**Background**

A rental firm lends exercise machines to patients recovering from elbow injuries and operations. It needs a passive motion machine with its own chair. The patient sits with a forearm strapped in while it bends and straightens the elbow and turns the forearm, singly or together. Each unit changes home or clinic every few weeks, is moved by one driver and is set up by people in a hurry. It gets leaned on, knocked and wiped down.

**Goals**

- Elbow from -5° to 140°, forearm 90° each way, up to 4°/s, with a forearm and hand of 2.5 kg.
- Seat a patient of 1,200 N.
- Serve either arm; the driver changes it over on site.
- Adjust by at least 200 mm for elbow height and 150 mm for forearm length.
- The patient can stop it at any time with the free hand. It stops itself before the force on the forearm reaches 70 N, even if its processor fails.
- Survive a person leaning on the far end of the mechanism with 200 N.
- Empty, it must not tip on a level floor in any setting.

**Constraints**

- 100 units a year.
- Production cost near €4,500 a unit, with no more than €20,000 of tooling.
- 230 V mains, 40 W. IEC 60601-1 applies.
- It rolls up the firm's van ramp, which is 600 mm wide between kerbs 80 mm high.
- Mass up to 45 kg.
- Indoor use; surfaces that touch the patient wipe clean.
- It reads the firm's patient cards (ISO 7810 ID-1).
- The maker builds rehabilitation equipment. It has machining, sheet-metal, tube, welding, coating and assembly shops, and regular suppliers of castings, forgings, mouldings, extrusions, printed parts, upholstery, electronics and drives.

# The design

## What the arm must carry

The elbow must lie on the flexion axis A, and the forearm on the rotation axis B. With the forearm rail fully out, drive B is 608 mm ahead of A.

- **Lifting:** drive B, an estimated 2 kg at 0.61 m, needs 12 N m. Rail and cradle, 2.5 kg at about 0.35 m, need 9. The forearm, 2.5 kg at 0.31 m, needs 8. Axis A needs about 29 N m.
- **Leaning:** I size for 250 N on drive B, a quarter above the brief. With the head level, and link, head and rail in line, the reach from the column is 125 + 108 + 608 = 841 mm, so 210 N m. Dead weight adds about 40.

## Where the mechanism stands

| Choice | Option | At the brief's limits | Result |
|---|---|---|---|
| Support | Separate stand | 20 kg on a 600 mm base resists 196 N × 0.3 m = 59 N m about its edge, against 200 N × 0.54 m = 108 | Loses |
| | On the chair | The patient's weight holds it down; empty, its own 34 kg must, on fold-out feet | Chosen |
| Two arms | One mechanism a side | Four drives | Loses on cost and mass |
| | One column that changes places with the armrest | Two drives | Chosen |
| Holding the arm | Planetary gear and brake | A brake and its wiring in each drive | Loses |
| | Worm | 5° lead holds the arm unpowered | Chosen |

## A frame that fits the ramp

The base is 512 mm wide over its axle bosses, which leaves 44 mm to each kerb for steering. The column's foot stays 110 mm above the floor at its lowest setting, so it passes over the kerbs. The two wheels hang 1 mm clear until the chair is tipped back.

Bent 34 mm tube hoops stand on runners. The seat load falls almost over the front cross member: 650 N a side × 91 mm = 59 N m, or about 44 MPa at the screw holes of its 30 × 30 × 1.5 tube.

## Bringing the axis to the elbow

Side brackets swing 60° forward in 15° steps. The column slides in a sleeve. Two link plates form an offset arm, and one star knob locks the swivels at both ends. A tilt knuckle and a head swivel follow.

A vertical lean puts no torque on upright swivels, but it puts 250 N × 0.716 m + 25 = 204 N m on the tilt. Friction under an M8 hand lever, about 5 kN × 0.4 × 13 mm = 26 N m, cannot hold that, so serrated plates lock it. With the lever open, a level head and a strapped-in arm need 25 + 24.5 N × 0.42 m = 35 N m. Two disc springs would hold an estimated 32 by friction, at the lining and at their shim; three hold 48.

- **Column post:** 25 × 25 × 2 tube in S355, 250 N m / 930 mm³ = 269 MPa with the arm diagonal to its faces.
- **Swing pin:** 20 mm tail in S235, 250 N m / 785 mm³ = 318 MPa, above its yield of 235 unless the collar's weld takes a share. It must be made of tempered 42CrMo4, preheated for welding like the spindle.
- **Spindle:** 20 mm in tempered 42CrMo4, 250 N m / 781 mm³ = 320 MPa.
- **Tilt pivot:** same steel, 8 kN from the springs / 30 mm² = 267 MPa at the relief behind its thread.
- **Cross rod's journal:** 14 mm, same steel, 250 N × 394 mm / 267 mm³ = 369 MPa at its shoulder, before dead weight. The rod pin's hole weakens it 13 mm further on; that is to be tested.

## One drive, used twice

Both drives share a bought 15 W gearmotor, a worm and a bought 45-tooth bronze wheel.

- **Speed:** 3,000 rpm / 100 / 45 = 0.67 rpm, or 4°/s.
- **Torque:** 2.5 N m × 45 × 0.4 = 45 N m. Current limits set 34 rated and 40 peak for A, 8 and 12 for B.
- **Axis B:** the bar and cuffs, about 1.2 kg at up to 63 mm off axis, need 0.7 N m. The rest is for the patient.
- **Output bearings:** under the 250 N lean the tooth load is 180 N m / 33.9 mm = 5.3 kN. Half of it, the teeth's side forces and the overhang put about 3.6 kN on the nearer 6004, against a static rating of 5.

The same 5.3 kN thrusts on one 8 × 22 × 7 worm bearing, which may dent. That is the weak link when someone leans. Its static rating is to be checked against this load before release, and a larger bearing fitted if it falls short.

## Cuffs that follow the forearm

The cuffs ride on a ball guide with 121 mm of free travel, so they don't drag the skin when the elbow is slightly off axis. Strain gauges on drive B's post read the force past the worm's friction. A comparator independent of the processor stops both drives at about 50 N. The pendant carries a stop button, the touchscreen and a 56 mm slot for the 54 mm card. A second stop button, in series with the first, faces forward under the armrest's front edge, where a resting forearm doesn't press it.

## Processes at 100 a year

| Pieces | Material | Process | What it asks of the shape |
|---|---|---|---|
| Frame, brackets | S235 | Bent and sawn tube, folded sheet, welded | Coped ends; bushes reamed after welding |
| Link, crank and side plates, cuff bar | S355, nickel plated | Laser cut; cuff bar folded | Flat profiles; eyes reamed, drilled or broached |
| Spindle, cross rod | 42CrMo4 | Turned | Preheated for welding |
| Pedestal, its base, side arms, gear cases | 6061-T6 | Turned or milled | Few set-ups |
| Slit clamps | 7075-T6 | Milled | Both tube bores on one axis |
| Rails | 6061-T6 | Sawn flat-oval tube | Holes and slots only |
| Cuff shells | 5052-H32 | Laser cut, rolled | Constant section |
| Drive shells | PC-ABS V0 | Injection moulded, aluminium tools | 1° draft, 2.4 mm wall |
| Seam bands, liners, pendant shells, stop housing | PA12 | Nylon powder printed | No tool |
| Pads | Plywood, foam, coated knit | Routed, poured, drawn over | Open moulds |

The tooling limit decides the plastics. Only the drive shells, 200 of each a year, earn injection moulds. Castings would spend the rest of that budget on parts that bar and plate already give.

## Bought parts and cables

Gearmotors, worm wheels, bearings, ball guide, serrated plates, levers, display and medical 24 V supply are bought. An earthed steel box under the seat holds the supply and main board. Twelve cores run to drive A and seven on to drive B. Plugged cables slide in guides, with loops that pay out for height and length. A coiled lead serves the pendant, and a four-core lead the armrest's stop button.

## Building and servicing it

1. Weld and coat the frame and brackets; fit the control box, brackets and pads.
2. Build both drives on the bench.
3. Drop both posts into their sleeves; stack swivel, link, knuckle and pedestal on the column; bolt on drive A.
4. Add crank, rail and drive B; close drive B's shells once its gauges are plugged in, then add the cuffs.
5. Plug in the cables, then null the gauges with drive B's outer shell off.

Between rentals the arm's pads peel off hook and loop for washing, and four screws release the cuffs.

## Check against the brief

| Target | Verdict |
|---|---|
| Ranges | Met: -5° to 140°, 180° in all. For forearms under 240 mm the rail is set two teeth outward, so that the cuffs clear drive A |
| 4°/s with 2.5 kg | 29 N m needed, 34 rated; speed under load to be tested |
| 1,200 N patient | Cross member at about 44 MPa; whole seat to be tested |
| Either arm | Column and armrest change sleeves; the side arms need a hex key. Not shown for one driver, who must lift the loaded column 415 mm out of its sleeve: its mass is to be worked out and the lift tried |
| Height, length | Met: 250 and 185 mm |
| Stop by hand | Met: on its tray the pendant lies beyond the strapped-in arm, so the armrest has a second stop button. It is an estimated 0.15 m outside, 0.10 ahead of and 0.35 below the free shoulder, 0.39 m in all, against an arm's reach of about 0.6 |
| Stop before 70 N | Estimated 60 N with the cuffs nearest drive B, where 12 N m at its gauges acts over 0.2 m; to be tested. Missed if the wrist cuff alone bears: 12 N m / 0.114 m = 105 N. Missed in turning too: drive B's peak of 12 N m across the forearm cuff's 83 mm is 145 N a side, which the gauges don't read. A three-axis load cell under the cuffs, reading both forces across the forearm and the torque about axis B, must work the comparator instead; its limit, its room below the arm and its cable past axis B have to be worked out |
| 200 N lean | Missed when empty: 200 N × 0.57 m = 114 N m tips it forward with the column's bracket swung 30°, against at most 334 N × 0.23 m = 77. The swing pin must be stronger, as worked out above. To be tested: worm bearing, wheel teeth and keyways (near yield at 250 N, even with two teeth and two keys sharing), cross rod at its pin hole, grip of the tilt's and side plates' teeth |
| No tipping on a level floor | Estimated to hold, with 2° left in the worst pose; to be tested |
| IEC 60601-1 | Missed on stability: not every pose bears a 5° slope, nor the push test. That needs a wider base than I allow on the ramp. Fold-out feet must give it one in use, and bear the lean when empty; their reach has to be worked out. The rest is to be tested |
| Ramp | Met as drawn: 512 mm wide, 110 mm clear; the folded feet must stay within that width |
| 45 kg | Estimated 34 kg; to be weighed |
| 40 W | Motors limited to 0.9 A × 24 V = 22 W; total to be tested |
| Wipes clean | Coated knit and webbing; to be tested with the firm's disinfectants |
| Cards | Size met: 56 mm slot, 54 mm card. The reader needs a contact chip (ISO 7816); the firm has yet to say whether its cards have one |
| Cost, tooling | Not costed; suppliers' quotes must be set against €4,500 a unit and €20,000 of tooling before release. One mechanism for both arms, identical drives, bought gears and few moulds serve them |

Trade-offs:

- The column has no gas spring and is held by hand while its clamp is open. A catch on each sleeve must let a post rise freely but sink only while the catch is held open, or the column can drop on a hand; its shape has to be worked out and its grip tested.
- The worm can't be pushed back, so after a stop the patient is freed by pulling the straps open.
- The open tilt's 48 N m of friction is to be tested. Raising the level head against it takes 48 + 25 = 73 N m, or 102 N at drive B.
- The wrist cuff is 59 mm wide inside and lower than a wrist is thick, so its strap presses.

The model below has none of these changes yet, and its release waits for all four:

- fold-out feet, load cell
- column catch, swing pin in 42CrMo4

design.py (build123d, millimetres) builds the pieces and their assembly, and ends with product, the parts list, where each made piece names the folder of its shop programs. Its other words: bodies: what moves as one, the first standing still; joins: how the copies of a body hold; joints: a tree, each at 0 in the pose drawn; stops: copies that meet at the end of a range; couples: gears, screws, belts and cables; followers: pushed along until they touch; cables: drawn only; order: each copy with the way it comes from, and how far; show: about six seconds of the product at work; pushed: stays until it is moved on; carries: the load of its use; yearly: how many are made in a year; spec: the ratings, loads, sizes and flows of such a product; drives: what moves each axis; tools: tool points with their payload; tolerances: datums, sizes and fits that matter, by piece. Part 1 of 5:

FILE: design.py
"""Chair-mounted passive motion robot for the elbow: drive A bends it, drive B turns the forearm."""

from functools import cache
from math import acos, asin, atan, cos, degrees, hypot, pi, radians, sin, tan

from build123d import *


X, Y, Z = Vector(1, 0, 0), Vector(0, 1, 0), Vector(0, 0, 1)
UP = (Align.CENTER, Align.CENTER, Align.MIN)
DOWN = (Align.CENTER, Align.CENTER, Align.MAX)
CUT = Mode.SUBTRACT
SIDES = (-1, 1)
PITCH = {3: 0.5, 4: 0.7, 5: 0.8, 6: 1, 8: 1.25, 10: 1.5, 12: 1.75}
CLEAR = {3: 3.4, 4: 4.5, 5: 5.5, 6: 6.6, 8: 9, 10: 11}
GRIP = 0.02  # holes for m6 dowels are reamed so much under size

# Frame. Box sections are (width, height, wall, corner radius).
TUBE, TUBE_WALL, HOOP_BEND = 34, 2, 90
HALF_TRACK, RUNNER_Z, NOSE = 220, 26, -268
FRONT_LEG, REAR_LEG, HOOP_Z, COPE_LAND = -243, 240, 345, 6
FEET_Y = (-243, 225)
AXLE_Y, AXLE_Z, BOSS_D, BOSS_X, BOSS_L = 290, 38.5, 30, 184, 72
WHEEL_D, WHEEL_W = 75, 24
STAY, STAY_FOOT, STAY_TOP, GUSSET_T = (25, 25, 1.5, 3), 9, 130, 4
CROSS, BEAM, CROSS_Y, BEAM_Y, CROSS_HALF = (30, 30, 1.5, 3), (50, 30, 2, 4), -78, 70, 210
DECK_Z = HOOP_Z + CROSS[1] / 2
BEARER_T, BEARER_X, BEARER_NOSE = 2.5, 113, (-225, 432)
SEAT_Z, SEAT_TILT = 436, 3.5

# Backrest
BACK_POST, BACK_Y, BACK_POST_TOP = (30, 40, 1.5, 3), 170, 542
BACK_PIVOT_Z, BACK_KNOB_Z, BACK_SWING = 440, 530, 5
CHEEK_T, CHEEK_W, CHEEK_X = 8, 20, 97.5
POST_BOSS_D, POST_BOSS_TAP, KNOB_STUD, KNOB_DOG, KNOB_TRACK, KNOB_SEAT, KNOB_TURNS = 14, 16, 38, (6, 8), 2.5, 6.5, 3.5
BACK_TUBE, BACK_TUBE_TOP, PANEL_Z = (25, 40, 1.5, 3), 545, (426, 501)
SPINE, SPINE_X, SPINE_L, RECLINE = (25, 25, 1.5, 3), 55, 360, 7
BAR_D, BAR_WALL, BAR_FOOT, BAR_RISE, BAR_REACH, BAR_ANGLE, BAR_BEND = 22, 1.5, 185, 230, 150, 68, 45
BAR_SOCKET, BAR_SOCKET_Z, BAR_KNOB_Z, BAR_TOE, BAR_LIFT = (30, BAR_D + 0.5, 50), 315, 25, 11, 130  # sockets in which the shoulder bars rise and turn

# Pads: (width, length, height, edge radius, radius of the crown), and the places of their T-nuts
SEAT, SEAT_Y, SEAT_BOW = (464, 466, 55, 18, 4500), -90, 430
LUMBAR, LUMBAR_Z = (270, 104, 42, 13, 4000), 56
BACK, BACK_Z = (270, 360, 44, 16, 3500), 293
ARMREST, ARMREST_Y = (150, 280, 42, 18, 2500), 65
VINYL, BOARD_T, BOARD_INSET, WRAP = 1, 12, 8, 24
SEAM_STEP, SEAM_DROP = 1.5, 10  # the seam round each cover, and how far it lies under the rounded edge
SEAT_NUTS = [(s * BEARER_X, y) for s in SIDES for y in (-110, 110)]
LUMBAR_NUTS = [(s * SPINE_X, y) for s in SIDES for y in (-15, 15)]
BACK_NUTS = [(s * SPINE_X, y) for s in SIDES for y in (-130, -15)]
ARMREST_NUTS = [(s * 26, y) for s in SIDES for y in (-98, 35)]

# Side brackets and posts
PIVOT_X, PIVOT_Y, REACH = 190, 80, 145
PIN_D, PIN_TAIL, PIN_COLLAR, BUSH_D, BUSH_L = 25, 20, 4, 34, 46
BRACKET_Z = DECK_Z + PIN_COLLAR
BRACKET, BRACKET_END, BRACKET_MID = (20, 40, 2, 3), -14, 21
DISC_R, DISC_T, DISC_STEP, DISC_FLATS, DISC_SOCKET = 45, 12, 15, 14, 7
DISC_HOLES = range(120, 241, DISC_STEP)
SWING_OUT, SWING_IN, SWING_STOP_R, SWING_STOP_SUNK = 2, 62, 32, 8  # a dowel under the disc ends the swing to the rear
PLUNGER_Z, PLUNGER_LIFT, LUG_R, LUG_T = 54, 6.5, 46, 10
SLEEVE, SLEEVE_Z = (32, 32, 2, 4), (360, 586)
POST, POST_Z, ARMREST_POST_Z = (25, 25, 2, 3.5), (198, 698), (462, 739)
TICKS, TICK_PITCH, TICK_L = 26, 10, 10
# A dowel at the column's foot passes a notch in each clamp, so that the post goes into each sleeve one way round only
POST_KEY, POST_KEY_Z, POST_KEY_PROUD, KEY_NOTCH, KEY_NOTCH_AT = (4, 26), 14, 1.2, 6.4, 11.3
ARMREST_PLATE_T = 8
# The armrest's stop button: its housing hangs from a tongue of the plate, flush with the tongue's front edge
STOP_HOUSING, STOP_HOUSING_SCREWS, STOP_SEAT, STOP_FRONT, STOP_LEAD_Y = (50, 30, 30), [(s * 18, 15) for s in SIDES], 5, -157, 21
# Slit clamps: (lug end, far end, thickness, long half, short half, screw line)
HEIGHT_CLAMP = (-36, 22, 44, 24, 22, -27)
RAIL_CLAMP = (-42, 26, 27, 28, 27, -33)
SLIT, SLIT_END, CLAMP_PLAY = 1.5, 7, 0.3

# Swivel, offset link and knuckle; heights from the top of the post
SPINDLE_COLLAR = 3
SPINDLE_D, SPINDLE_TAIL, LINK_D, LINK_L, LINK_T = 20, 45, 46, 125, 8
FLANGE_T, BLOCK_H, BLOCK_FLAT, BLOCK_BORE, RING_H, COLLAR_H = 5, 38, 30, 26, 15, 23
LINK_Z = 2 * FLANGE_T + BLOCK_H + RING_H + COLLAR_H
HUB_H, HUB_PIN_H, CAP_H, END_PLAY, FRICTION_T, NEEDLE_T = 18, 6.5, 11, 0.6, 1, 4
HUB_FOOT = LINK_Z + LINK_T + FRICTION_T
LINK_TOP = HUB_FOOT + HUB_H + FRICTION_T + LINK_T
WAVE_WASHER = (30, 20.5, 1)  # as fitted; it takes up the scatter of the stack under the pinned hub
BRACE_T, BRACE_SCREW, BRACE_SCREW_Z, SPACER_H, THRUST_H = 5, 14, 17, 8, 6
LUG_RADIUS, LUG_W, LUG_GAP = 18, 18, 19
KNUCKLE_BASE, NECK_H, NECK_PIN = 28, 34, 24
TILT_Z = LINK_TOP + THRUST_H + KNUCKLE_BASE
CHEEK_FACE, KNUCKLE_CHEEK_T, CHEEK_FLOAT, CHEEK_PIN = LUG_W + 1.5 * FRICTION_T, 6, 0.6, 6.5
NECK_D, NECK_STOP_R, TILT_STOP_R = 32, 10, 13
# The tilt's pivot is screwed fast in the neck, and draws it onto its lining by three disc springs
PIVOT_D, PIVOT_PILOT, PIVOT_THREAD, PIVOT_RELIEF, PIVOT_NOSE, PIVOT_FLATS = 14, 3, (12, 1), 2, 10.5, 19
PIVOT_BORE, PIVOT_TAP, KNUCKLE_BUSH, TILT_STUD = 8.5, 20, (16, PIVOT_D + 0.02, 8), 55
TILT_SPRING, TILT_SPRING_FREE, TILT_SPRING_FITTED = (28, 14.2, 1.5), 2.15, 1.7  # DIN 2093 A 28: 2.65 kN each as fitted
SPRING_POCKET, TILT_SHIM, TILT_SPRINGS = (28.5, 9), (28, 20, 1), 3

# Serrated locking plates, bought in pairs, for the tilt, both eyes of the side plates and both hubs of the link
SERRATED_D, SERRATED_BORE, SERRATED_T, SERRATIONS, SERRATION_H = 30, 14.2, 3, 60, 1.2
SERRATED_LIFT, PEG_D, PEG_L, PEG_R = 1.5, 4, 3.5, 11.5
HUB_SERRATED_D, HUB_SERRATIONS, HUB_PEG_R, LINK_PLAY = 40, 90, 16, SERRATED_LIFT + 0.1
PEG_HOLE = (PEG_D + 0.1, PEG_L + 0.5)  # retaining compound fills the play, and bonds the plate's back

# Pedestal; heights from the top of the knuckle's neck
PEDESTAL_D, BASE_H, SIDE_ARM_T, PEDESTAL_H, SPIGOT_D = 75, 31, 13, 69, 56
AXIS_A_H, AXIS_A_AHEAD = 128, 108
SPIGOT_L = 2 * SIDE_ARM_T + 0.4
PEDESTAL_Z = BASE_H + SPIGOT_L
STACK_SCREWS = [(22.5 * cos(radians(a)), 22.5 * sin(radians(a))) for a in (20, 95, 160)]
BASE_PORTS, BASE_PORT_Z, BASE_LEVER, BASE_LEVER_Z = (-68, -105), 18, 52, 16
HEAD_STEP, HEAD_STUD, HEAD_DOG, HEAD_SEAT, HEAD_PLAIN = 30, 28, (5.5, 6), 4, 5  # the lever's tip enters a hole in the neck
SIDE_ARM_L, SIDE_ARM_W, SIDE_ARM_END, STEM_D = 137, 24, 18, 14
CUP, CUP_R, CUP_T, CUP_PAD, CUP_LIFT, STEM_L = (134, 78), 105, 3, 5, 23, 77
CUP_PAD_SIZE = (CUP[0] + 4, CUP[1] + 6)
COVER_T, HOOK_T, CUP_HOOKS = 1, 1.6, (110, 50)  # the arm's pads are faced with coated knit, and hold by hook and loop
PENDANT, PENDANT_SPLIT, PENDANT_WALL, PENDANT_SLOPE = (104, 176, 42), 26, 2.5, 20
BUMPER, BUMPER_FROM, BEZEL = 1.5, (42, 62), (88, 146, 0.5)
PENDANT_SCREWS = [(a * 41, b * 76) for a in SIDES for b in SIDES]
PENDANT_PCB, PENDANT_PCB_AT = (66, 84), (0, -18, 10)
PENDANT_PCB_HOLES = [(a * 28.5, b * 37.5) for a in SIDES for b in SIDES]
PENDANT_PLUGS = {"lead": (15, 36.5), "card": (-1, 36.5), "stop": (-16, 36.5), "display": (0, -36.5)}
DISPLAY, WINDOW, READER, READER_Y, READER_SCREW = (80, 132, 6), (73, 122), (60, 40, 7), 56, 26
PENDANT_PORT, STOP_BUTTON, STOP_BUTTON_D, STOP_BUTTON_L = (37, 64), (36, 17), 12, 20  # the stop is on the left side, under the thumb
PENDANT_MAGNETS, MAGNET = [(0, -45), (0, 30)], (12, 3)  # they hold it on the steel tray
TRAY_T, TRAY_W, TRAY_FOOT_T, STAND_W, STAND_L, STAND_H, STAND_FRONT = 1.5, 80, 3, 66, 68, 53.5, 22

# Drive unit: z is the output axis
HEAD_R, HEAD_HALF, TAIL_R, TAIL_X, TAIL_HALF, TIP_HALF, SHELL_WALL = 64, 36, 29, 154, 25, 19, 2.4
TAIL_Y = HEAD_R - TAIL_R
DRAFT, GATE_X = 1, 80
RIM_Z, BAND_HALF, BAND_PROUD = 2.1, 7.5, 2.6
SHELL_SCREWS = [(50, 0), (0, 50), (-50, 0), (0, -50)]
SHELL_SEAT, TIP_SCREW, TIP_STEP = 32, (168, TAIL_Y), 158
PORTS, PORT_Z, PORT_D = (-54, -78), -19, 9
SOCKET_D, SOCKET_FLANGE, SOCKET_L, SOCKET_BACK, SOCKET_SEAT, SOCKET_NUT, PLUG_L, LABEL = 9, 11, 6, 7, 60.8, 63.75, 18, (38, 0.3)
MODULE, TEETH, WORM_D, FACE, BACKLASH = 1.5, 45, 17, 12, 0.15
HELIX = degrees(asin(MODULE / WORM_D))  # 5.06 degrees: the worm holds the arm without a brake
LEAD = pi * MODULE / cos(radians(HELIX))
WHEEL_R = MODULE * TEETH / cos(radians(HELIX)) / 2
CENTRES = round(WHEEL_R + WORM_D / 2, 2)
WORM_HALF, WORM_SEAT, WORM_END, WORM_FLAT = 12, 17, 37, 3
GROOVE_TIP = LEAD / 2 - 2.5 * MODULE * tan(radians(20))
CASE_R, CASE_HALF, CHAMBER_R, CHAMBER_FLOOR, CASE_BOSS = 45, 20, 37, 7.5, 30.5
SEAT_IN, SEAT_OUT = 11.5, 23.5  # faces of the two 6004 bearings
MOTOR_FACE, MOUNT_L, MOUNT = 33, 25.5, (35, 39.6)
MOUNT_SCREWS = [(a * 13.5, b * 16.5) for a in SIDES for b in SIDES]
MOTOR_SCREWS = [(14, 0), (0, 14), (-14, 0), (0, -14)]
LID_SCREWS = [(41 * cos(radians(a)), 41 * sin(radians(a))) for a in (2, 155, 222, 329)]
LID_T, SPACER_L, PCB_T = 4, 5, 1.6
SENSOR_R = 40
SENSOR_HOLES = [(33 * cos(radians(a)), 33 * sin(radians(a))) for a in (60, 175, 250)]
SENSOR_PLUGS = (-46, -77, 24, -12)  # on to the next drive, in, to the motor, to the strain gauges
DOG_R, DOG_D, DOG_L, DOG_TRACK, STOPS_B = 26.5, 6, 20, (127.5, 276.5), (196, 344)  # A's dog runs in a track of the case, B's meets two pins in the lid
SHAFT_END, SHAFT_SHOULDER, SHAFT_SQUARE, OUTPUT_T, KEY_L = -24.8, 37.5, 14, 8, 16  # two keys: DIN 6885 A 6 x 6
ENCODER_MAGNET, MAGNET_SEAT_D, MAGNET_SUNK = (6, 3), 6.05, 1.5  # half of it stands out of the shaft, whose steel would short its poles
SEAL = (32, 25, 5)
DRIVE_POST, POST_FACE, POST_OFFSET, POST_SCREW, POST_PLAY, POST_GRIP = (20, 25, 43.5), 53, -14, 6.5, 0.4, 12.5
POST_TAP, POST_WASHER, POST_PIN, POST_PIN_HALF = 14, 1.6, 5.5, 5
GAUGE, GAUGE_X = (6, 8, 0.3), 60  # strain gauges on the post of drive B read the force on the forearm
WORM_SHIM = (21.9, 16, 0.5)  # picked for each drive, in steps of 0.05, to take up the play of the worm's bearings

# Crank, side plates and rail; lengths forward from axis A
CRANK_W, CRANK_EYE, CRANK_DROP, CRANK_FRONT, CRANK_T = 26, 32, (38, 58), 74, 14
ROD_D, ROD_HOLE, ROD_DROP, ROD_SHOULDER, JOURNAL_D = 22, 14.2, 128, 214, 14
PLATE_L, PLATE_W, PLATE_T, PLATE_GAP = 122, 30, 8, 16
PLATE_EYE, PLATE_STOP = 16, 19  # bushes, and a dowel that keeps the cable from winding up
EYE_L, JACK_PLAY = PLATE_GAP - 2 * SERRATED_T, 0.3  # a lock nut behind the front plate lifts it off its teeth
PLATE_FLOAT, PLATE_SPRING = 0.5, 0.25  # end float of the rear plate, and how far the plates bend before they meet the spacer
LEVER_LIFT = SERRATED_LIFT + JACK_PLAY + PLATE_FLOAT
FOOT_H, SADDLE = 22, (PLATE_W, 88, 12)
OUTER_RAIL, INNER_RAIL = (40, 20, 2, 9.9), (30, 15, 2, 7.4)
OUTER_SPAN, INNER_SPAN, RAIL_SCREWS = (80, 342), (204, 558), (195, 251)
RAIL_IN, RAIL_OUT, AXIS_B_AHEAD = 110, 75, 533
RAIL_Z = FOOT_H + SADDLE[2] + OUTER_RAIL[1] / 2
AXIS_B_H = POST_FACE + DRIVE_POST[2] + INNER_RAIL[1] / 2

# Cuff bar and cuffs; lengths back from the middle of drive B
BAR_W, BAR_OFFSET, BAR_END, BAR_RADIUS = 22, 63, 300, 12
GUIDE_HOLES = [283 - 40 * k for k in range(5)]  # MGN15 rail: 15 x 10, M3 at 40
GUIDE, GUIDE_STOPS, CARRIAGE_AT, CARRIAGE_L, GUIDE_H = (113, 291), (110, 294), 236, 59, 16
CARRIAGE_SCREWS = [(a * 12.5, b * 12.5) for a in SIDES for b in SIDES]
CARRIER_T, CUFF_T, STRAP_T, STRAP_W, RIVET_OFF = 5, 2, 2, 30, 7.5
# Troughs: (half the floor, radius, facet, foam); inside their pads they are 83 and 59 wide
FOREARM_TROUGH, WRIST_TROUGH = (17, 20, 16, 5), (16, 16, 10, 8)
# Cuffs: (length, middle and straps from the carriage, trough)
FOREARM_CUFF, WRIST_CUFF = (120, 96, (128, 60), FOREARM_TROUGH), (44, -27, (-27,), WRIST_TROUGH)
CUFF_HOOKS, CUFF_HOOKS_Y = (25, 12), (43, 83, -25)
CUFF_SLOTS, CUFF_SLOT_W = (14, 26, 38, 50), 4  # across the forearm cuff, from its middle toward the elbow
FOREARM_RIVETS, WRIST_RIVETS = [(0, 55), (0, 95)], [(-7, -38), (7, -38)]

# Control box, under the seat
BOX_W, BOX_L, BOX_H, BOX_T, BOX_Y = 170, 238, 50, 1, 18
BOX_SCREWS = [(y - BOX_Y, s * 60) for y in (CROSS_Y, BEAM_Y) for s in SIDES]
COVER_SCREWS = [(a * (BOX_L / 2 - 8.5), b * 55) for a in SIDES for b in SIDES]
MAIN_PCB, MAIN_PCB_AT, STANDOFF_L = (120, 90), (-8, -32), 8
MAIN_PCB_HOLES = [(a * 55, b * 40) for a in SIDES for b in SIDES]
MAIN_PLUGS = {"supply": (-54, 22), "drives": (54, 12), "pendant": (54, -18), "stop": (54, -30)}
SUPPLY, SUPPLY_AT, SUPPLY_SCREW = (87, 52, 30), (-25, 50), 33
INLET, INLET_Y, BOX_PORTS, BOX_PORT_Z = (48, 28), 45, (-20, -50, -72), 25
EARTH_AT, BOND_AT, FRAME_EARTH, COVER_EARTH = (82, 8), (70, 26), (BEAM_Y - BOX_Y - 12, 34), (82, -4)

# The settings in which it stands, in degrees
LINK_TURN, KNUCKLE_TURN, TILT, PEDESTAL_TURN = 7.5, -28, 3.4, 26.5
PLATE_TURN, RAIL_TURN, CRANK_TURN, BAR_TURN = 7.5, -15, -90, 105
# The stops end each outward swivel before the empty chair can tip
LINK_RANGE, KNUCKLE_RANGE, HEAD_RANGE, TILT_RANGE = [-5, 92], [-4, 108], [-HEAD_STEP - 1, HEAD_STEP + 1], [-43, 49]
STOP_R, STOP_D, STOP_PROUD, STOP_SUNK = 18, 6, 5, 11  # pins that end the swivels
CHECK_BAR, CHECK_BAR_Y = (117.5, 6, 4), -14.4  # it lies between the link's two pins, and ends the sum of both swivels near 100 degrees
PENDANT_ARM_TURN, TRAY_TURN = 134, -48


# ---------------------------------------------------------------- features

def facing(point, way=Z, x=None):
    return Plane(Vector(point), x_dir=x, z_dir=way).location


def spoke(angle):
    return Vector(cos(radians(angle)), sin(radians(angle)), 0)


def level(points, z):
    return [(x, y, z) for x, y in points]


def drill(points, way, d, depth, mouth=0):
    """Holes from points along way; mouth is the diameter of a 90 degree countersink."""
    with Locations(*[facing(p, way) for p in points]):
        Cylinder(d / 2, depth, align=UP, mode=CUT)
        if mouth:
            Cone(mouth / 2, d / 2, (mouth - d) / 2, align=UP, mode=CUT)


def tap(points, way, d, depth):
    """Blind threads, drilled two and a half pitches deeper."""
    drill(points, way, d, depth)
    drill(points, way, d - PITCH[d], depth + 2.5 * PITCH[d])


def ream(points, way, d, depth):
    """Holes in which dowels of diameter d sit tight."""
    drill(points, way, d - GRIP, depth)


def cored(points, way, d, depth):
    """Moulded holes, d across at their narrow end."""
    with Locations(*[facing(p, way) for p in points]):
        Cone(d / 2 + depth * tan(radians(0.6)), d / 2, depth, align=UP, mode=CUT)


def block(x, y, z, mode=Mode.ADD):
    with Locations((sum(x) / 2, sum(y) / 2, sum(z) / 2)):
        Box(abs(x[1] - x[0]), abs(y[1] - y[0]), abs(z[1] - z[0]), mode=mode)


def outline(points, plane=Plane.XY):
    """A polygon; a third number rounds that corner."""
    with BuildSketch(plane) as sketch:
        with BuildLine():
            Polyline(*[p[:2] for p in points], close=True)
        make_face()
        for p in points:
            if len(p) > 2:
                fillet(sketch.vertices().sort_by_distance((*p[:2], 0))[0], p[2])
    return sketch.sketch


def turned(profile):
    """Revolves a half section of (radius, z) about z."""
    with BuildPart() as part:
        revolve(outline(profile, Plane.XZ), Axis.Z)
    return part.part


def ring(d, bore, length, edge=0.4):
    """The half section of a ring with broken edges."""
    r, b = d / 2, bore / 2
    return [(b, edge), (b + edge, 0), (r - edge, 0), (r, edge), (r, length - edge), (r - edge, length), (b + edge, length), (b, length - edge)]


def rounded(w, h, r, plane=Plane.XY):
    with BuildSketch(plane) as sketch:
        RectangleRounded(w, h, r)
    return sketch.sketch


def arc_slot(radius, first, last, width, plane=Plane.XY):
    with BuildSketch(plane) as sketch:
        with BuildLine(mode=Mode.PRIVATE) as path:
            CenterArc((0, 0), radius, first, last - first)
        SlotArc(path.wire(), width)
    return sketch.sketch


def stop_slot(middle, limits, plane=Plane.XY, radius=STOP_R):
    """The track of a stop pin that swings through limits."""
    half = (limits[1] - limits[0]) / 2 - degrees(0.18 / radius)
    return arc_slot(radius, middle - half, middle + half, STOP_D + 0.4, plane)


def box_tube(section, start, end, axis="Z"):
    """A length of box section about an axis, its width along the next axis."""
    w, h, wall, r = section
    plane = {"X": Plane.YZ, "Y": Plane.ZX, "Z": Plane.XY}[axis].offset(start)
    with BuildPart() as part:
        with BuildSketch(plane):
            RectangleRounded(w, h, r)
            RectangleRounded(w - 2 * wall, h - 2 * wall, r - wall, mode=CUT)
        extrude(amount=end - start)
    return part.part


def bent_tube(d, wall, corners, radius):
    """A tube that starts upward and runs through corners (y, z)."""
    with BuildPart() as part:
        with BuildLine(Plane.YZ) as path:
            FilletPolyline(*corners, radius=radius)
        with BuildSketch(Plane((0, *corners[0]))):
            Circle(d / 2)
            Circle(d / 2 - wall, mode=CUT)
        sweep(path=path.line)
    return part.part


def stations(thickness, steps):
    """(x, z, heading) of a folded sheet's underside after each step: a length, or (angle, inner radius)."""
    found = [(0, 0, 0)]
    for step in steps:
        x, z, a = found[-1]
        if isinstance(step, tuple):
            r, b = step[1] + thickness if step[0] > 0 else -step[1], a + radians(step[0])
            found.append((x + r * (sin(b) - sin(a)), z - r * (cos(b) - cos(a)), b))
        else:
            found.append((x + step * cos(a), z + step * sin(a), a))
    return found


def folded(fold, width):
    """A strip across y. A fold is (thickness, steps toward +x, steps toward -x)."""
    t = fold[0]
    with BuildPart() as part:
        with BuildSketch(Plane.XZ):
            with BuildLine():
                for side, steps in ((1, fold[1]), (-1, fold[2])):
                    spots = stations(t, steps)
                    skin = lambda s, lift: (side * (s[0] - lift * sin(s[2])), s[1] + lift * cos(s[2]))
                    for k, step in enumerate(steps):
                        for lift in (0, t):
                            if isinstance(step, tuple):
                                half = stations(t, [*steps[:k], (step[0] / 2, step[1])])[-1]
                                ThreePointArc(skin(spots[k], lift), skin(half, lift), skin(spots[k + 1], lift))
                            else:
                                Line(skin(spots[k], lift), skin(spots[k + 1], lift))
                    Line(skin(spots[-1], 0), skin(spots[-1], t))
            make_face()
        extrude(amount=width / 2, both=True)
    return part.part


def on_fold(fold, side, step, along, y=0):
    """The place on the underside of a straight step, with z through the sheet."""
    x, z, a = stations(fold[0], fold[1 if side > 0 else 2])[step]
    return facing((side * (x + along * cos(a)), y, z + along * sin(a)), (-side * sin(a), 0, cos(a)), (side * cos(a), 0, sin(a)))


def pierce(places, d, thickness):
    with Locations(*places):
        Cylinder(d / 2, 2 * thickness + 1, mode=CUT)


# ---------------------------------------------------------------- frame

def make_side_hoop():
    foot = RUNNER_Z + COPE_LAND
    with BuildPart() as part:
        add(bent_tube(TUBE, TUBE_WALL, [(FRONT_LEG, foot), (FRONT_LEG, HOOP_Z), (REAR_LEG, HOOP_Z), (REAR_LEG, foot)], HOOP_BEND))
        drill([(0, y - TUBE, RUNNER_Z) for y in (FRONT_LEG, REAR_LEG)], Y, TUBE, 2 * TUBE)  # copes
    return part.part


def make_runner():
    with BuildPart() as part:
        with BuildSketch(Plane.ZX.offset(NOSE)):
            Circle(TUBE / 2)
            Circle(TUBE / 2 - TUBE_WALL, mode=CUT)
        extrude(amount=AXLE_Y - COPE_LAND - NOSE)
        drill([(-TUBE, AXLE_Y, AXLE_Z - RUNNER_Z)], X, BOSS_D, 2 * TUBE)  # cope
        drill([(0, y, -TUBE / 2) for y in FEET_Y], Z, 3.8, 5)
        drill([(0, y, TUBE / 2) for y in (FRONT_LEG, REAR_LEG)], -Z, 5, 5)  # vents of the hoop
    return part.part


AXLE_BOSS = [(0, 0), (BOSS_D / 2 - 1, 0), (BOSS_D / 2, 1), (BOSS_D / 2, BOSS_L, 4), (0, BOSS_L)]


def make_axle_boss():
    with BuildPart() as part:
        add(turned(AXLE_BOSS))
        tap([(0, 0, 0)], Z, 8, 17)
    return part.part


def make_wheel_stay():
    with BuildPart() as part:
        add(box_tube(STAY, STAY_FOOT, STAY_TOP - AXLE_Z))
        drill([(-STAY[0], 0, 0)], X, BOSS_D, 2 * STAY[0])  # cope
    return part.part


def make_wheel_gusset():
    high = STAY_TOP - AXLE_Z - BOSS_D / 2 - 3
    with BuildPart() as part:
        extrude(outline([(0, 0), (19, 0), (19, 6, 5), (4, high, 2), (0, high)]), GUSSET_T, dir=Z)
    return part.part


def cross_tube(section, y):
    with BuildPart() as part:
        add(box_tube(section, -CROSS_HALF, CROSS_HALF, "X"))
        drill([(s * HALF_TRACK, -section[0], 0) for s in SIDES], Y, TUBE, 2 * section[0])  # copes
        drill([(across, 0, section[1] / 2) for along, across in BOX_SCREWS if along == y - BOX_Y], -Z, 3.8, 3)
    return part.part


def make_cross_member():
    return cross_tube(CROSS, CROSS_Y)


BEAM_EARTH = (-FRAME_EARTH[1], FRAME_EARTH[0] + BOX_Y - BEAM_Y, BEAM[1] / 2)


def make_swing_beam():
    with BuildPart() as part:
        add(cross_tube(BEAM, BEAM_Y))
        drill([BEAM_EARTH], -Z, 3.8, 3)
        drill([(s * PIVOT_X, PIVOT_Y - BEAM_Y, BEAM[1] / 2) for s in SIDES], -Z, PIN_TAIL + 0.2, BEAM[1])
    return part.part


BEARER_SIDE = [BEARER_X + BACK_POST[0] / 2 - BEARER_T, (90, BEARER_T), 90]
BEARER = (BEARER_T, BEARER_SIDE, BEARER_SIDE)


def make_seat_bearer():
    """A channel whose web carries the seat; its sides stand on the frame and take the back posts between them."""
    (nose, chin), front, rear = BEARER_NOSE, BACK_Y - BACK_POST[1] / 2, BACK_Y + BACK_POST[1] / 2
    side = [(nose, 480), (nose, chin), (CROSS_Y - CROSS[0] / 2, DECK_Z), (rear, DECK_Z), (rear, DECK_Z + 52), (front, DECK_Z + 52), (front - 3, 480)]
    upright = (Pos(0, SEAT_Y, SEAT_Z) * Rot(-SEAT_TILT, 0, 0) * Rot(0, 180, 0)).inverse()
    with BuildPart() as part:
        add(folded(BEARER, 620))
        extrude(upright * outline(side, Plane.YZ), 2 * BEARER_X, both=True, mode=Mode.INTERSECT)
        extrude(rounded(BOX_W + 16, 400, 20, Plane((0, 150, 0))), BEARER_T, mode=CUT)  # way in for the control box
        drill(level(SEAT_NUTS, 0), Z, CLEAR[6], BEARER_T)
    return part.part


POST_BOSSES = (0, BACK_KNOB_Z - BACK_PIVOT_Z)


def make_back_post():
    w = BACK_POST[0]
    with BuildPart() as part:
        add(box_tube(BACK_POST, DECK_Z - BACK_PIVOT_Z, BACK_POST_TOP - BACK_PIVOT_Z))
        drill([(-w / 2, 0, z) for z in POST_BOSSES], X, POST_BOSS_D + 0.2, w)
    return part.part


POST_BOSS = [(0, 0), (POST_BOSS_D / 2 - 0.5, 0), (POST_BOSS_D / 2, 0.5), (POST_BOSS_D / 2, BACK_POST[0] - 0.5), (POST_BOSS_D / 2 - 0.5, BACK_POST[0]), (0, BACK_POST[0])]


def make_post_boss():
    with BuildPart() as part:
        add(turned(POST_BOSS))
        drill([(0, 0, 0)], Z, 8, BACK_POST[0])
        drill([(0, 0, POST_BOSS_TAP)], Z, CLEAR[8], BACK_POST[0])
    return part.part


BACK_PANEL = (1.5, [PANEL_Z[1] - PANEL_Z[0] - 13, (90, 1.5), 34], [10])


def make_back_panel():
    half = BEARER_X - BACK_POST[0] / 2
    with BuildPart() as part:
        add(folded(BACK_PANEL, 2 * half))
        for s in SIDES:  # the ledge passes between the cheeks
            block((BACK_PANEL[1][0] - 1.5, 90), (s * (CHEEK_X - CHEEK_T - 2), s * (half + 1)), (-1, 40), CUT)
    return part.part


DISC_Z = PIN_COLLAR + BUSH_L + 0.5
SWING_PIN_TOP = DISC_Z + DISC_SOCKET
SWING_PIN = [(0, -34), (PIN_TAIL / 2 - 1, -34), (PIN_TAIL / 2, -33), (PIN_TAIL / 2, 0), (15, 0), (15, PIN_COLLAR), (PIN_D / 2 - 0.05, PIN_COLLAR),
             (PIN_D / 2 - 0.05, SWING_PIN_TOP - 0.6), (PIN_D / 2 - 0.65, SWING_PIN_TOP), (0, SWING_PIN_TOP)]


def make_swing_pin():
    with BuildPart() as part:
        add(turned(SWING_PIN))
        tap([(0, 0, SWING_PIN_TOP)], -Z, 6, 12.5)
        for s in SIDES:
            block((-15, 15), (s * DISC_FLATS / 2, s * 15), (DISC_Z - 0.3, SWING_PIN_TOP), CUT)
    return part.part


INDEX_DISC = [(0, 0), (DISC_R - 0.5, 0), (DISC_R, 0.5), (DISC_R, DISC_T - 1), (DISC_R - 1, DISC_T), (0, DISC_T)]


def disc_socket():
    return rounded(PIN_D + 3, DISC_FLATS + 0.1, 3.2)


SWING_STOP_TURN = SWING_OUT + degrees(asin((BRACKET[0] + STOP_D) / 2 / SWING_STOP_R)) + 0.1
SWING_STOPS = [spoke(180 + s * SWING_STOP_TURN) * SWING_STOP_R for s in SIDES]  # one for each side of the chair


def make_index_disc():
    with BuildPart() as part:
        add(turned(INDEX_DISC))
        extrude(disc_socket(), DISC_SOCKET, mode=CUT)
        drill([(0, 0, DISC_T)], -Z, CLEAR[6], DISC_T, 13.44)
        ream(SWING_STOPS, Z, STOP_D, SWING_STOP_SUNK + 0.5)
        for out in map(spoke, DISC_HOLES):
            drill([out * DISC_R + Z * (PLUNGER_Z + PIN_COLLAR - DISC_Z)], -out, 5.3, 8)
    return part.part


# ---------------------------------------------------------------- backrest and pads

RECLINE_HOLES = [spoke(90 + k * BACK_SWING) * POST_BOSSES[1] for k in (-1, 0, 1)]


def recline_track():  # the knob's tip stays in it between the holes
    return arc_slot(POST_BOSSES[1], 90 - BACK_SWING + 0.1, 90 + BACK_SWING - 0.1, KNOB_DOG[0] + 0.6)


def make_back_cheek():
    top, w = BACK_TUBE_TOP - BACK_PIVOT_Z, CHEEK_W / 2
    with BuildPart() as part:
        extrude(outline([(-w, -12, 9), (w, -12, 9), (w, 58), (w + 4, 66), (w + 4, top, 2), (-w - 4, top, 2), (-w - 4, 66), (-w, 58)]), CHEEK_T, dir=Z)
        drill([(0, 0, 0)], Z, 10.2, CHEEK_T)
        drill(RECLINE_HOLES, Z, KNOB_DOG[0] + 0.2, KNOB_SEAT)  # the knob's tip enters one and presses on its floor
        extrude(recline_track(), KNOB_TRACK, dir=Z, mode=CUT)
    return part.part


def make_back_tube():
    return box_tube(BACK_TUBE, CHEEK_T - CHEEK_X, CHEEK_X - CHEEK_T, "X")


SPINE_HOLES = [LUMBAR_Z + y for x, y in LUMBAR_NUTS if x > 0] + [BACK_Z + y for x, y in BACK_NUTS if x > 0]


def make_spine():
    with BuildPart() as part:
        add(box_tube(SPINE, -10, SPINE_L))
        with Locations(Rot(RECLINE, 0, 0)):
            Box(60, 60, 30, align=DOWN, mode=CUT)
        drill([(0, -SPINE[1] / 2, z) for z in SPINE_HOLES], Y, CLEAR[6], 3)
        drill([(0, SPINE[1] / 2, z) for z in SPINE_HOLES], -Y, 12, 3)  # lets the screws' heads through
    return part.part


SPINE_CAP_T = 1


def make_spine_cap():
    with BuildPart() as part:
        extrude(rounded(*SPINE[:2], SPINE[3]), SPINE_CAP_T)
    return part.part


BAR_SOCKET_RING = ring(*BAR_SOCKET, 0.6)


def make_bar_socket():
    with BuildPart() as part:
        add(turned(BAR_SOCKET_RING))
        drill([(0, BAR_SOCKET[0] / 2, BAR_KNOB_Z)], -Y, 6, BAR_SOCKET[0] / 2)
    return part.part


BAR_TIP = (BAR_REACH * sin(radians(BAR_ANGLE)), BAR_RISE + BAR_REACH * cos(radians(BAR_ANGLE)))


def make_shoulder_bar():
    return bent_tube(BAR_D, BAR_WALL, [(0, 0), (0, BAR_RISE), BAR_TIP], BAR_BEND)


def pad_outline(pad, inset, z=0):
    w, l = pad[0] / 2 - inset, pad[1] / 2 - inset
    plane = Plane.XY.offset(z)
    if pad == SEAT:  # the front edge is bowed
        bow = SEAT_BOW - inset
        corner = -l + bow - (bow ** 2 - w ** 2) ** 0.5
        with BuildSketch(plane) as sketch:
            with BuildLine():
                Polyline((w, corner), (w, l), (-w, l), (-w, corner))
                ThreePointArc((-w, corner), (0, -l), (w, corner))
            make_face()
            front, rear = sketch.vertices().group_by(Axis.Y)
            fillet(list(front), 90 - inset)
            fillet(sketch.vertices().group_by(Axis.Y)[-1], 105 - inset)
        return sketch.sketch
    low, high = (max(r - inset, 4) for r in {LUMBAR: (20, 20), BACK: (20, 125), ARMREST: (50, 50)}[pad])
    return outline([(-w, -l, low), (w, -l, low), (w, l, high), (-w, l, high)], plane)


@cache
def cushion(pad, inset):
    """The crowned form of a pad, so far inside its skin."""
    high, edge, crown = pad[2:]
    seam = high - edge - SEAM_DROP - inset * tan(radians(22.5))
    with BuildPart() as part:
        extrude(pad_outline(pad, inset + SEAM_STEP, inset), high + 5, dir=Z)
        with Locations(Pos(0, 0, high - crown) * Rot(90, 0, 0)):
            Sphere(crown - inset, mode=Mode.INTERSECT)
        fillet(part.faces().sort_by(Axis.Z)[-1].outer_wire().edges(), edge - inset)
        extrude(pad_outline(pad, inset, inset), seam - inset, dir=Z)
        loft([pad_outline(pad, inset + k, seam + k) for k in (0, 2 * SEAM_STEP)], ruled=True)
        fillet(part.faces().sort_by(Axis.Z)[0].edges(), BOARD_INSET - 1 - inset)
    return part.part


def pad_board(pad, nuts):
    with BuildPart() as part:
        extrude(pad_outline(pad, BOARD_INSET, VINYL), BOARD_T - VINYL, dir=Z)
        extrude(pad_outline(pad, WRAP + 0.5), VINYL, dir=Z)  # the cover's hem lies flush in the rebate
        drill(level(nuts, 0), Z, 7.5, BOARD_T)
    return part.part


def pad_foam(pad, nuts):
    with BuildPart() as part:
        add(cushion(pad, VINYL))
        extrude(pad_outline(pad, BOARD_INSET), BOARD_T, dir=Z, mode=CUT)
        drill(level(nuts, BOARD_T), Z, 21, 2.5)
    return part.part


def pad_cover(pad):
    with BuildPart() as part:
        add(cushion(pad, 0))
        add(cushion(pad, VINYL), mode=CUT)
        extrude(pad_outline(pad, WRAP, -1), 3, dir=Z, mode=CUT)
    return part.part


def make_seat_board():
    return pad_board(SEAT, SEAT_NUTS)


def make_seat_foam():
    return pad_foam(SEAT, SEAT_NUTS)


def make_seat_cover():
    return pad_cover(SEAT)


def make_lumbar_board():
    return pad_board(LUMBAR, LUMBAR_NUTS)


def make_lumbar_foam():
    return pad_foam(LUMBAR, LUMBAR_NUTS)


def make_lumbar_cover():
    return pad_cover(LUMBAR)


def make_back_board():
    return pad_board(BACK, BACK_NUTS)


def make_back_foam():
    return pad_foam(BACK, BACK_NUTS)


def make_back_cover():
    return pad_cover(BACK)


def make_armrest_board():
    return pad_board(ARMREST, ARMREST_NUTS)


def make_armrest_foam():
    return pad_foam(ARMREST, ARMREST_NUTS)


def make_armrest_cover():
    return pad_cover(ARMREST)


# ---------------------------------------------------------------- side brackets and posts

BRACKET_BUSH = ring(BUSH_D, PIN_D, BUSH_L, 0.6)


def make_bracket_bush():
    return turned(BRACKET_BUSH)


def make_bracket_arm():
    with BuildPart() as part:
        add(box_tube(BRACKET, SLEEVE[0] / 2 - REACH, BRACKET_END, "X"))
        drill([(0, 0, -BRACKET[1])], Z, BUSH_D, 2 * BRACKET[1])  # cope
    return part.part


LUG_EYE = PLUNGER_Z - BRACKET_MID - BRACKET[1] / 2


def make_plunger_lug():
    with BuildPart() as part:
        extrude(outline([(-8.5, 0), (8.5, 0), (8.5, LUG_EYE + 8.5, 8), (-8.5, LUG_EYE + 8.5, 8)]), LUG_T, dir=Z)
        drill([(0, LUG_EYE, 0)], Z, 10, LUG_T)
    return part.part


def make_sleeve():
    return box_tube(SLEEVE, 0, SLEEVE_Z[1] - SLEEVE_Z[0])


def make_sleeve_liner():
    w, length = SLEEVE[0] - 2 * SLEEVE[2] - 0.3, SLEEVE_Z[1] - SLEEVE_Z[0] - 2
    with BuildPart() as part:
        extrude(rounded(w, w, SLEEVE[3] - SLEEVE[2]), length)
        extrude(rounded(SLEEVE[0], SLEEVE[1], SLEEVE[3]), -1.5)
        extrude(rounded(POST[0] + 0.5, POST[1] + 0.5, POST[3]), length, both=True, mode=CUT)
        block((0, SLEEVE[0] / 2 - SLEEVE[2]), [s * (POST_KEY[0] / 2 + 0.3) for s in SIDES], (-2, length), CUT)  # way of the post's key
    return part.part


def clamp_plan(sizes):
    lug, far, thick, long, short, line = sizes
    return rounded(far - lug, thick, 3.5, Plane(((far + lug) / 2, 0, -short)))


def clamp_bore(tube):
    return rounded(tube[0] + CLAMP_PLAY, tube[1] + CLAMP_PLAY, tube[3] + CLAMP_PLAY / 2)


def slit_clamp(sizes, outer, inner, flipped, notch=None):
    """Grips an outer tube below z = 0 and an inner one above; flipped gives the side from which each screw enters, notch the side of the post's key."""
    lug, far, thick, long, short, line = sizes
    with BuildPart() as part:
        extrude(clamp_plan(sizes), long + short)
        extrude(clamp_bore(outer), -short, mode=CUT)
        extrude(clamp_bore(inner), long, mode=CUT)
        if notch:
            drill([notch * KEY_NOTCH_AT], Z, KEY_NOTCH, long)
        block((lug, 0), (-SLIT / 2, SLIT / 2), (-short, long), CUT)
        block((lug, SLIT_END), (-thick, thick), (0, SLIT), CUT)
        for z, side in zip(((long + SLIT) / 2, -short / 2), flipped):
            drill([(line, side * thick / 2, z)], Y * -side, 6, thick)
            drill([(line, side * thick / 2, z)], Y * -side, CLEAR[6], thick / 2)
    return part.part


def make_column_clamp():
    return slit_clamp(HEIGHT_CLAMP, SLEEVE, POST, (-1, -1), X)


def make_armrest_clamp():
    return slit_clamp(HEIGHT_CLAMP, SLEEVE, POST, (1, 1), Y)


TICK_ZS = [POST_Z[0] - POST_Z[1] + 20 + k * TICK_PITCH for k in range(TICKS)]
POST_KEY_AT = Vector(POST[0] / 2, 0, POST_Z[0] - POST_Z[1] + POST_KEY_Z)


def make_column_post():
    with BuildPart() as part:
        add(box_tube(POST, POST_Z[0] - POST_Z[1], -SPINDLE_COLLAR))
        with BuildSketch(Plane.ZX.offset(POST[1] / 2)):  # height scale
            with Locations(*[(z, 0) for z in TICK_ZS]):
                SlotCenterToCenter(TICK_L, 1, rotation=90)
        extrude(amount=-0.3, mode=CUT)
        ream([POST_KEY_AT], -X, POST_KEY[0], POST[0])
    return part.part


def make_armrest_post():  # solid, for it always stands opposite the column
    with BuildPart() as part:
        extrude(rounded(*POST[:2], POST[3]), ARMREST_POST_Z[0] - ARMREST_POST_Z[1])
    return part.part


def make_armrest_plate():
    with BuildPart() as part:
        extrude(rounded(74, 156, 10, Plane((0, -31.5, 0))), ARMREST_PLATE_T)
        extrude(rounded(STOP_HOUSING[0], 57, 4, Plane((0, STOP_FRONT + 28.5, 0))), ARMREST_PLATE_T)  # tongue for the stop button
        tap([(x, y + STOP_FRONT, 0) for x, y in STOP_HOUSING_SCREWS], Z, 4, ARMREST_PLATE_T)
        drill(level(ARMREST_NUTS, 0), Z, CLEAR[6], ARMREST_PLATE_T)
    return part.part


def make_stop_housing():
    """Open at the top, where the armrest's plate closes it; y runs to the rear from its front face."""
    w, l, h = STOP_HOUSING
    with BuildPart() as part:
        extrude(rounded(w, l, 4, Plane((0, l / 2, -h))), h)
        extrude(rounded(w - 2 * PENDANT_WALL, l - 2 * PENDANT_WALL, 1.5, Plane((0, l / 2, PENDANT_WALL - h))), h, mode=CUT)
        with Locations(*level(STOP_HOUSING_SCREWS, -h)):
            Cylinder(6, h, align=UP)
        drill(level(STOP_HOUSING_SCREWS, -h), Z, CLEAR[4], h)
        drill(level(STOP_HOUSING_SCREWS, -h), Z, 8.5, h - STOP_SEAT)
        drill([(0, 0, -h / 2)], Y, STOP_BUTTON_D + 0.3, 4)
        drill([(0, STOP_LEAD_Y, -h)], Z, PORT_D, 4)
    return part.part


# ---------------------------------------------------------------- swivel, link and knuckle

SPINDLE_PIN_TURN = LINK_TURN + sum(LINK_RANGE) / 2
KNUCKLE_PIN_TURN = -KNUCKLE_TURN - sum(KNUCKLE_RANGE) / 2
RUN_R = SPINDLE_D / 2 - 0.02
HUB_Z = HUB_FOOT + HUB_PIN_H
SPINDLE_TOP = LINK_TOP + LINK_PLAY
SPINDLE = [(0, -SPINDLE_TAIL), (9.4, -SPINDLE_TAIL), (10.4, 1 - SPINDLE_TAIL), (10.4, -SPINDLE_COLLAR), (19, -SPINDLE_COLLAR), (19, 0), (RUN_R, 0, 1),
           (RUN_R, SPINDLE_TOP - 0.6), (RUN_R - 0.6, SPINDLE_TOP), (0, SPINDLE_TOP)]


def make_swivel_spindle():
    with BuildPart() as part:
        add(turned(SPINDLE))
        tap([(0, 0, SPINDLE_TOP)], -Z, 8, 13)
        ream([spoke(SPINDLE_PIN_TURN - 90) * SPINDLE_D + Z * HUB_Z], spoke(SPINDLE_PIN_TURN + 90), 5, 2 * SPINDLE_D)
    return part.part


SWIVEL_BUSH = [(10.05, 1.2), (11.25, 0), (LINK_D / 2 - 1.5, 0), (LINK_D / 2, 1.5), (LINK_D / 2, FLANGE_T), (BLOCK_BORE / 2 + 0.03, FLANGE_T),
               (BLOCK_BORE / 2 + 0.03, 21.2), (BLOCK_BORE / 2 - 0.5, 22), (10.45, 22), (10.05, 21.6)]
SWIVEL_RING = ring(LINK_D - 2, SPINDLE_D + 0.1, RING_H, 0.6)
COLLAR_TOP = COLLAR_H - WAVE_WASHER[2]

SWIVEL_COLLAR = [(10.05, 0.4), (10.45, 0), (17, 0), (17, 8), (LINK_D / 2, 15), (LINK_D / 2, COLLAR_TOP - 0.5), (LINK_D / 2 - 0.5, COLLAR_TOP), (10.45, COLLAR_TOP), (10.05, COLLAR_TOP - 0.4)]
HUB_SEAT = HUB_H + FRICTION_T - 2 * SERRATED_T  # floor of the recess that hides the serrated plates
LINK_HUB = [*ring(LINK_D - 1, SPINDLE_D, HUB_H)[:6], (HUB_SERRATED_D / 2 + 0.2, HUB_H), (HUB_SERRATED_D / 2 + 0.2, HUB_SEAT), (SPINDLE_D / 2 + 0.4, HUB_SEAT), (SPINDLE_D / 2, HUB_SEAT - 0.4)]
LINK_CAP = [(4.5, 0), (LINK_D / 2 - 0.5, 0), (LINK_D / 2, 0.5), (LINK_D / 2, CAP_H, 3), (8.96, CAP_H), (4.5, CAP_H - 4.46)]
LINK_SPACER = ring(LINK_D, SPINDLE_D + 0.1, SPACER_H)
THRUST_RING = ring(LINK_D, SPINDLE_D + 0.1, THRUST_H - LINK_PLAY)


def make_swivel_bush():
    return turned(SWIVEL_BUSH)


def block_plan():
    with BuildSketch() as plan:
        Circle(26)
        add(outline([(-26, 0), (-26, -BLOCK_FLAT, 3), (26, -BLOCK_FLAT, 3), (26, 0)]))
    return plan.sketch


def make_swivel_block():
    with BuildPart() as part:
        extrude(block_plan(), BLOCK_H, dir=Z)
        drill([(0, 0, BLOCK_H)], -Z, BLOCK_BORE, BLOCK_H, BLOCK_BORE + 1)
        drill([(0, 0, 0)], Z, BLOCK_BORE, 1, BLOCK_BORE + 1)
        tap([(s * BRACE_SCREW, -BLOCK_FLAT, BRACE_SCREW_Z - FLANGE_T) for s in SIDES], Y, 6, 13)
    return part.part


def make_swivel_ring():
    return turned(SWIVEL_RING)


def make_swivel_collar():
    return turned(SWIVEL_COLLAR)


def brace_fold(slope=34, radius=7.5):
    """From the screws on the block, up and out to the far end of the link."""
    bends = [(90 - slope, radius), (slope, radius)]
    rise, run = LINK_Z - SPACER_H - BRACE_SCREW_Z, LINK_L - BLOCK_FLAT
    x, z, _ = stations(BRACE_T, [13, *bends])[-1]
    ramp = (rise - x) / sin(radians(slope))
    return (BRACE_T, [13, bends[0], ramp, bends[1], run - z - ramp * cos(radians(slope)) + LINK_D / 2], [9])


BRACE = brace_fold()


def make_link_brace():
    eye = on_fold(BRACE, 1, 4, BRACE[1][4] - LINK_D / 2)
    with BuildPart() as part:
        add(folded(BRACE, LINK_D))
        with BuildSketch(Plane(eye)):
            Rectangle(LINK_D, 2 * LINK_D, align=(Align.MIN, Align.CENTER))
            Circle(LINK_D / 2, mode=CUT)
        extrude(amount=2 * BRACE_T, both=True, mode=CUT)
        pierce([eye], SPINDLE_D + 0.4, BRACE_T)
        drill([(0, s * BRACE_SCREW, 0) for s in SIDES], Z, CLEAR[6], BRACE_T)
    return part.part


def clamp_plate(length, width, thickness, eye, middle):
    with BuildPart() as part:
        with BuildSketch():
            SlotCenterToCenter(length, width)
        extrude(amount=thickness)
        drill([(s * length / 2, 0, 0) for s in SIDES], Z, eye, thickness)
        drill([(0, 0, 0)], Z, middle, thickness)
    return part.part


def pegs(turn=0, radius=PEG_R):
    """Where the four pegs of a serrated plate stand."""
    return [spoke(turn + a) * radius for a in range(45, 360, 90)]


LINK_EYE = SPINDLE_D + 0.1
LINK_TRACK = STOP_PROUD - FRICTION_T + 0.5
LINK_EYES = [X * s * LINK_L / 2 for s in (1, -1)]
# The upper plate's two serrated plates are turned so that their teeth lie in those of the hubs at this setting.
LINK_PEG_TURNS = [(turn - 90 + 180 / HUB_SERRATIONS) % (360 / HUB_SERRATIONS) for turn in (SPINDLE_PIN_TURN - LINK_TURN, KNUCKLE_PIN_TURN + KNUCKLE_TURN)]
LINK_PEGS = [eye + p for eye, turn in zip(LINK_EYES, LINK_PEG_TURNS) for p in pegs(turn, HUB_PEG_R)]
LINK_HUB_PEGS = [p + Z * HUB_SEAT for p in pegs(0, HUB_PEG_R)]


def link_tracks():
    """The tracks of the two stop pins, and the groove of the check bar between them"""
    with BuildSketch(Plane((0, CHECK_BAR_Y, LINK_T))) as groove:
        SlotCenterToCenter(LINK_L + 20, CHECK_BAR[1] + 0.4)
    return [*(stop_slot(270, limits, Plane(eye + Z * LINK_T)) for eye, limits in zip(LINK_EYES, (LINK_RANGE, KNUCKLE_RANGE))), groove.sketch]


def make_lower_link_plate():
    with BuildPart() as part:
        add(clamp_plate(LINK_L, LINK_D, LINK_T, LINK_EYE, 8))
        for track in link_tracks():
            extrude(track, -LINK_TRACK, mode=CUT)
    return part.part


def make_check_bar():
    with BuildPart() as part:
        Box(*CHECK_BAR)
    return part.part


def make_upper_link_plate():
    with BuildPart() as part:
        add(clamp_plate(LINK_L, LINK_D, LINK_T, LINK_EYE, CLEAR[8]))
        drill(LINK_PEGS, Z, *PEG_HOLE)
    return part.part


def make_link_hub():
    with BuildPart() as part:
        add(turned(LINK_HUB))
        ream([(0, -LINK_D / 2, HUB_PIN_H)], Y, 5, LINK_D)
        ream([(STOP_R, 0, 0)], Z, STOP_D, STOP_SUNK + 0.5)
        drill(LINK_HUB_PEGS, -Z, *PEG_HOLE)
    return part.part


def make_hub_lining():
    with BuildPart() as part:
        Cylinder(LINK_D / 2 - 0.5, FRICTION_T, align=UP)
        drill([(0, 0, 0)], Z, SPINDLE_D + 0.4, FRICTION_T)
        drill([(STOP_R, 0, 0)], Z, STOP_D + 0.4, FRICTION_T)
    return part.part


def make_link_cap():
    return turned(LINK_CAP)


def make_link_spacer():
    return turned(LINK_SPACER)


def make_thrust_ring():
    return turned(THRUST_RING)


KNUCKLE_END = LINK_Z - SPACER_H - BRACE_T - END_PLAY - TILT_Z
LOWER_KNUCKLE = [(0, KNUCKLE_END), (RUN_R - 0.6, KNUCKLE_END), (RUN_R, KNUCKLE_END + 0.6), (RUN_R, -KNUCKLE_BASE), (LINK_D / 2, -KNUCKLE_BASE),
                 (LINK_D / 2, LUG_RADIUS + 0.5), (0, LUG_RADIUS + 0.5)]
NECK_R, NECK_LOCK_Z = NECK_D / 2 - 0.02, -NECK_H - BASE_LEVER_Z
NECK_LOCKS = [spoke(180 - PEDESTAL_TURN - BASE_LEVER - a) for a in (-HEAD_STEP, 0, HEAD_STEP)]
NECK_STOP = -NECK_LOCKS[1] * NECK_STOP_R - Z * (NECK_H + NECK_PIN)
UPPER_KNUCKLE = [(0, -NECK_H - NECK_PIN), (NECK_R - 0.6, -NECK_H - NECK_PIN), (NECK_R, 0.6 - NECK_H - NECK_PIN), (NECK_R, -NECK_H), (20, -NECK_H), (20, -LUG_GAP - 6),
                 (LINK_D / 2, -LUG_GAP - 3), (LINK_D / 2, LUG_RADIUS + 0.5), (0, LUG_RADIUS + 0.5)]
SERRATED_SEAT = CHEEK_FACE - 2 * SERRATED_T
TILT_STOP = (FRICTION_T / 2, 0, -TILT_STOP_R)
# Along the tilt's axis: the lower lug's outer face, the floor of its pocket, and the underside of the pivot's head
LUG_FACE = FRICTION_T / 2 + LUG_W
SPRING_FLOOR = LUG_FACE - SPRING_POCKET[1]
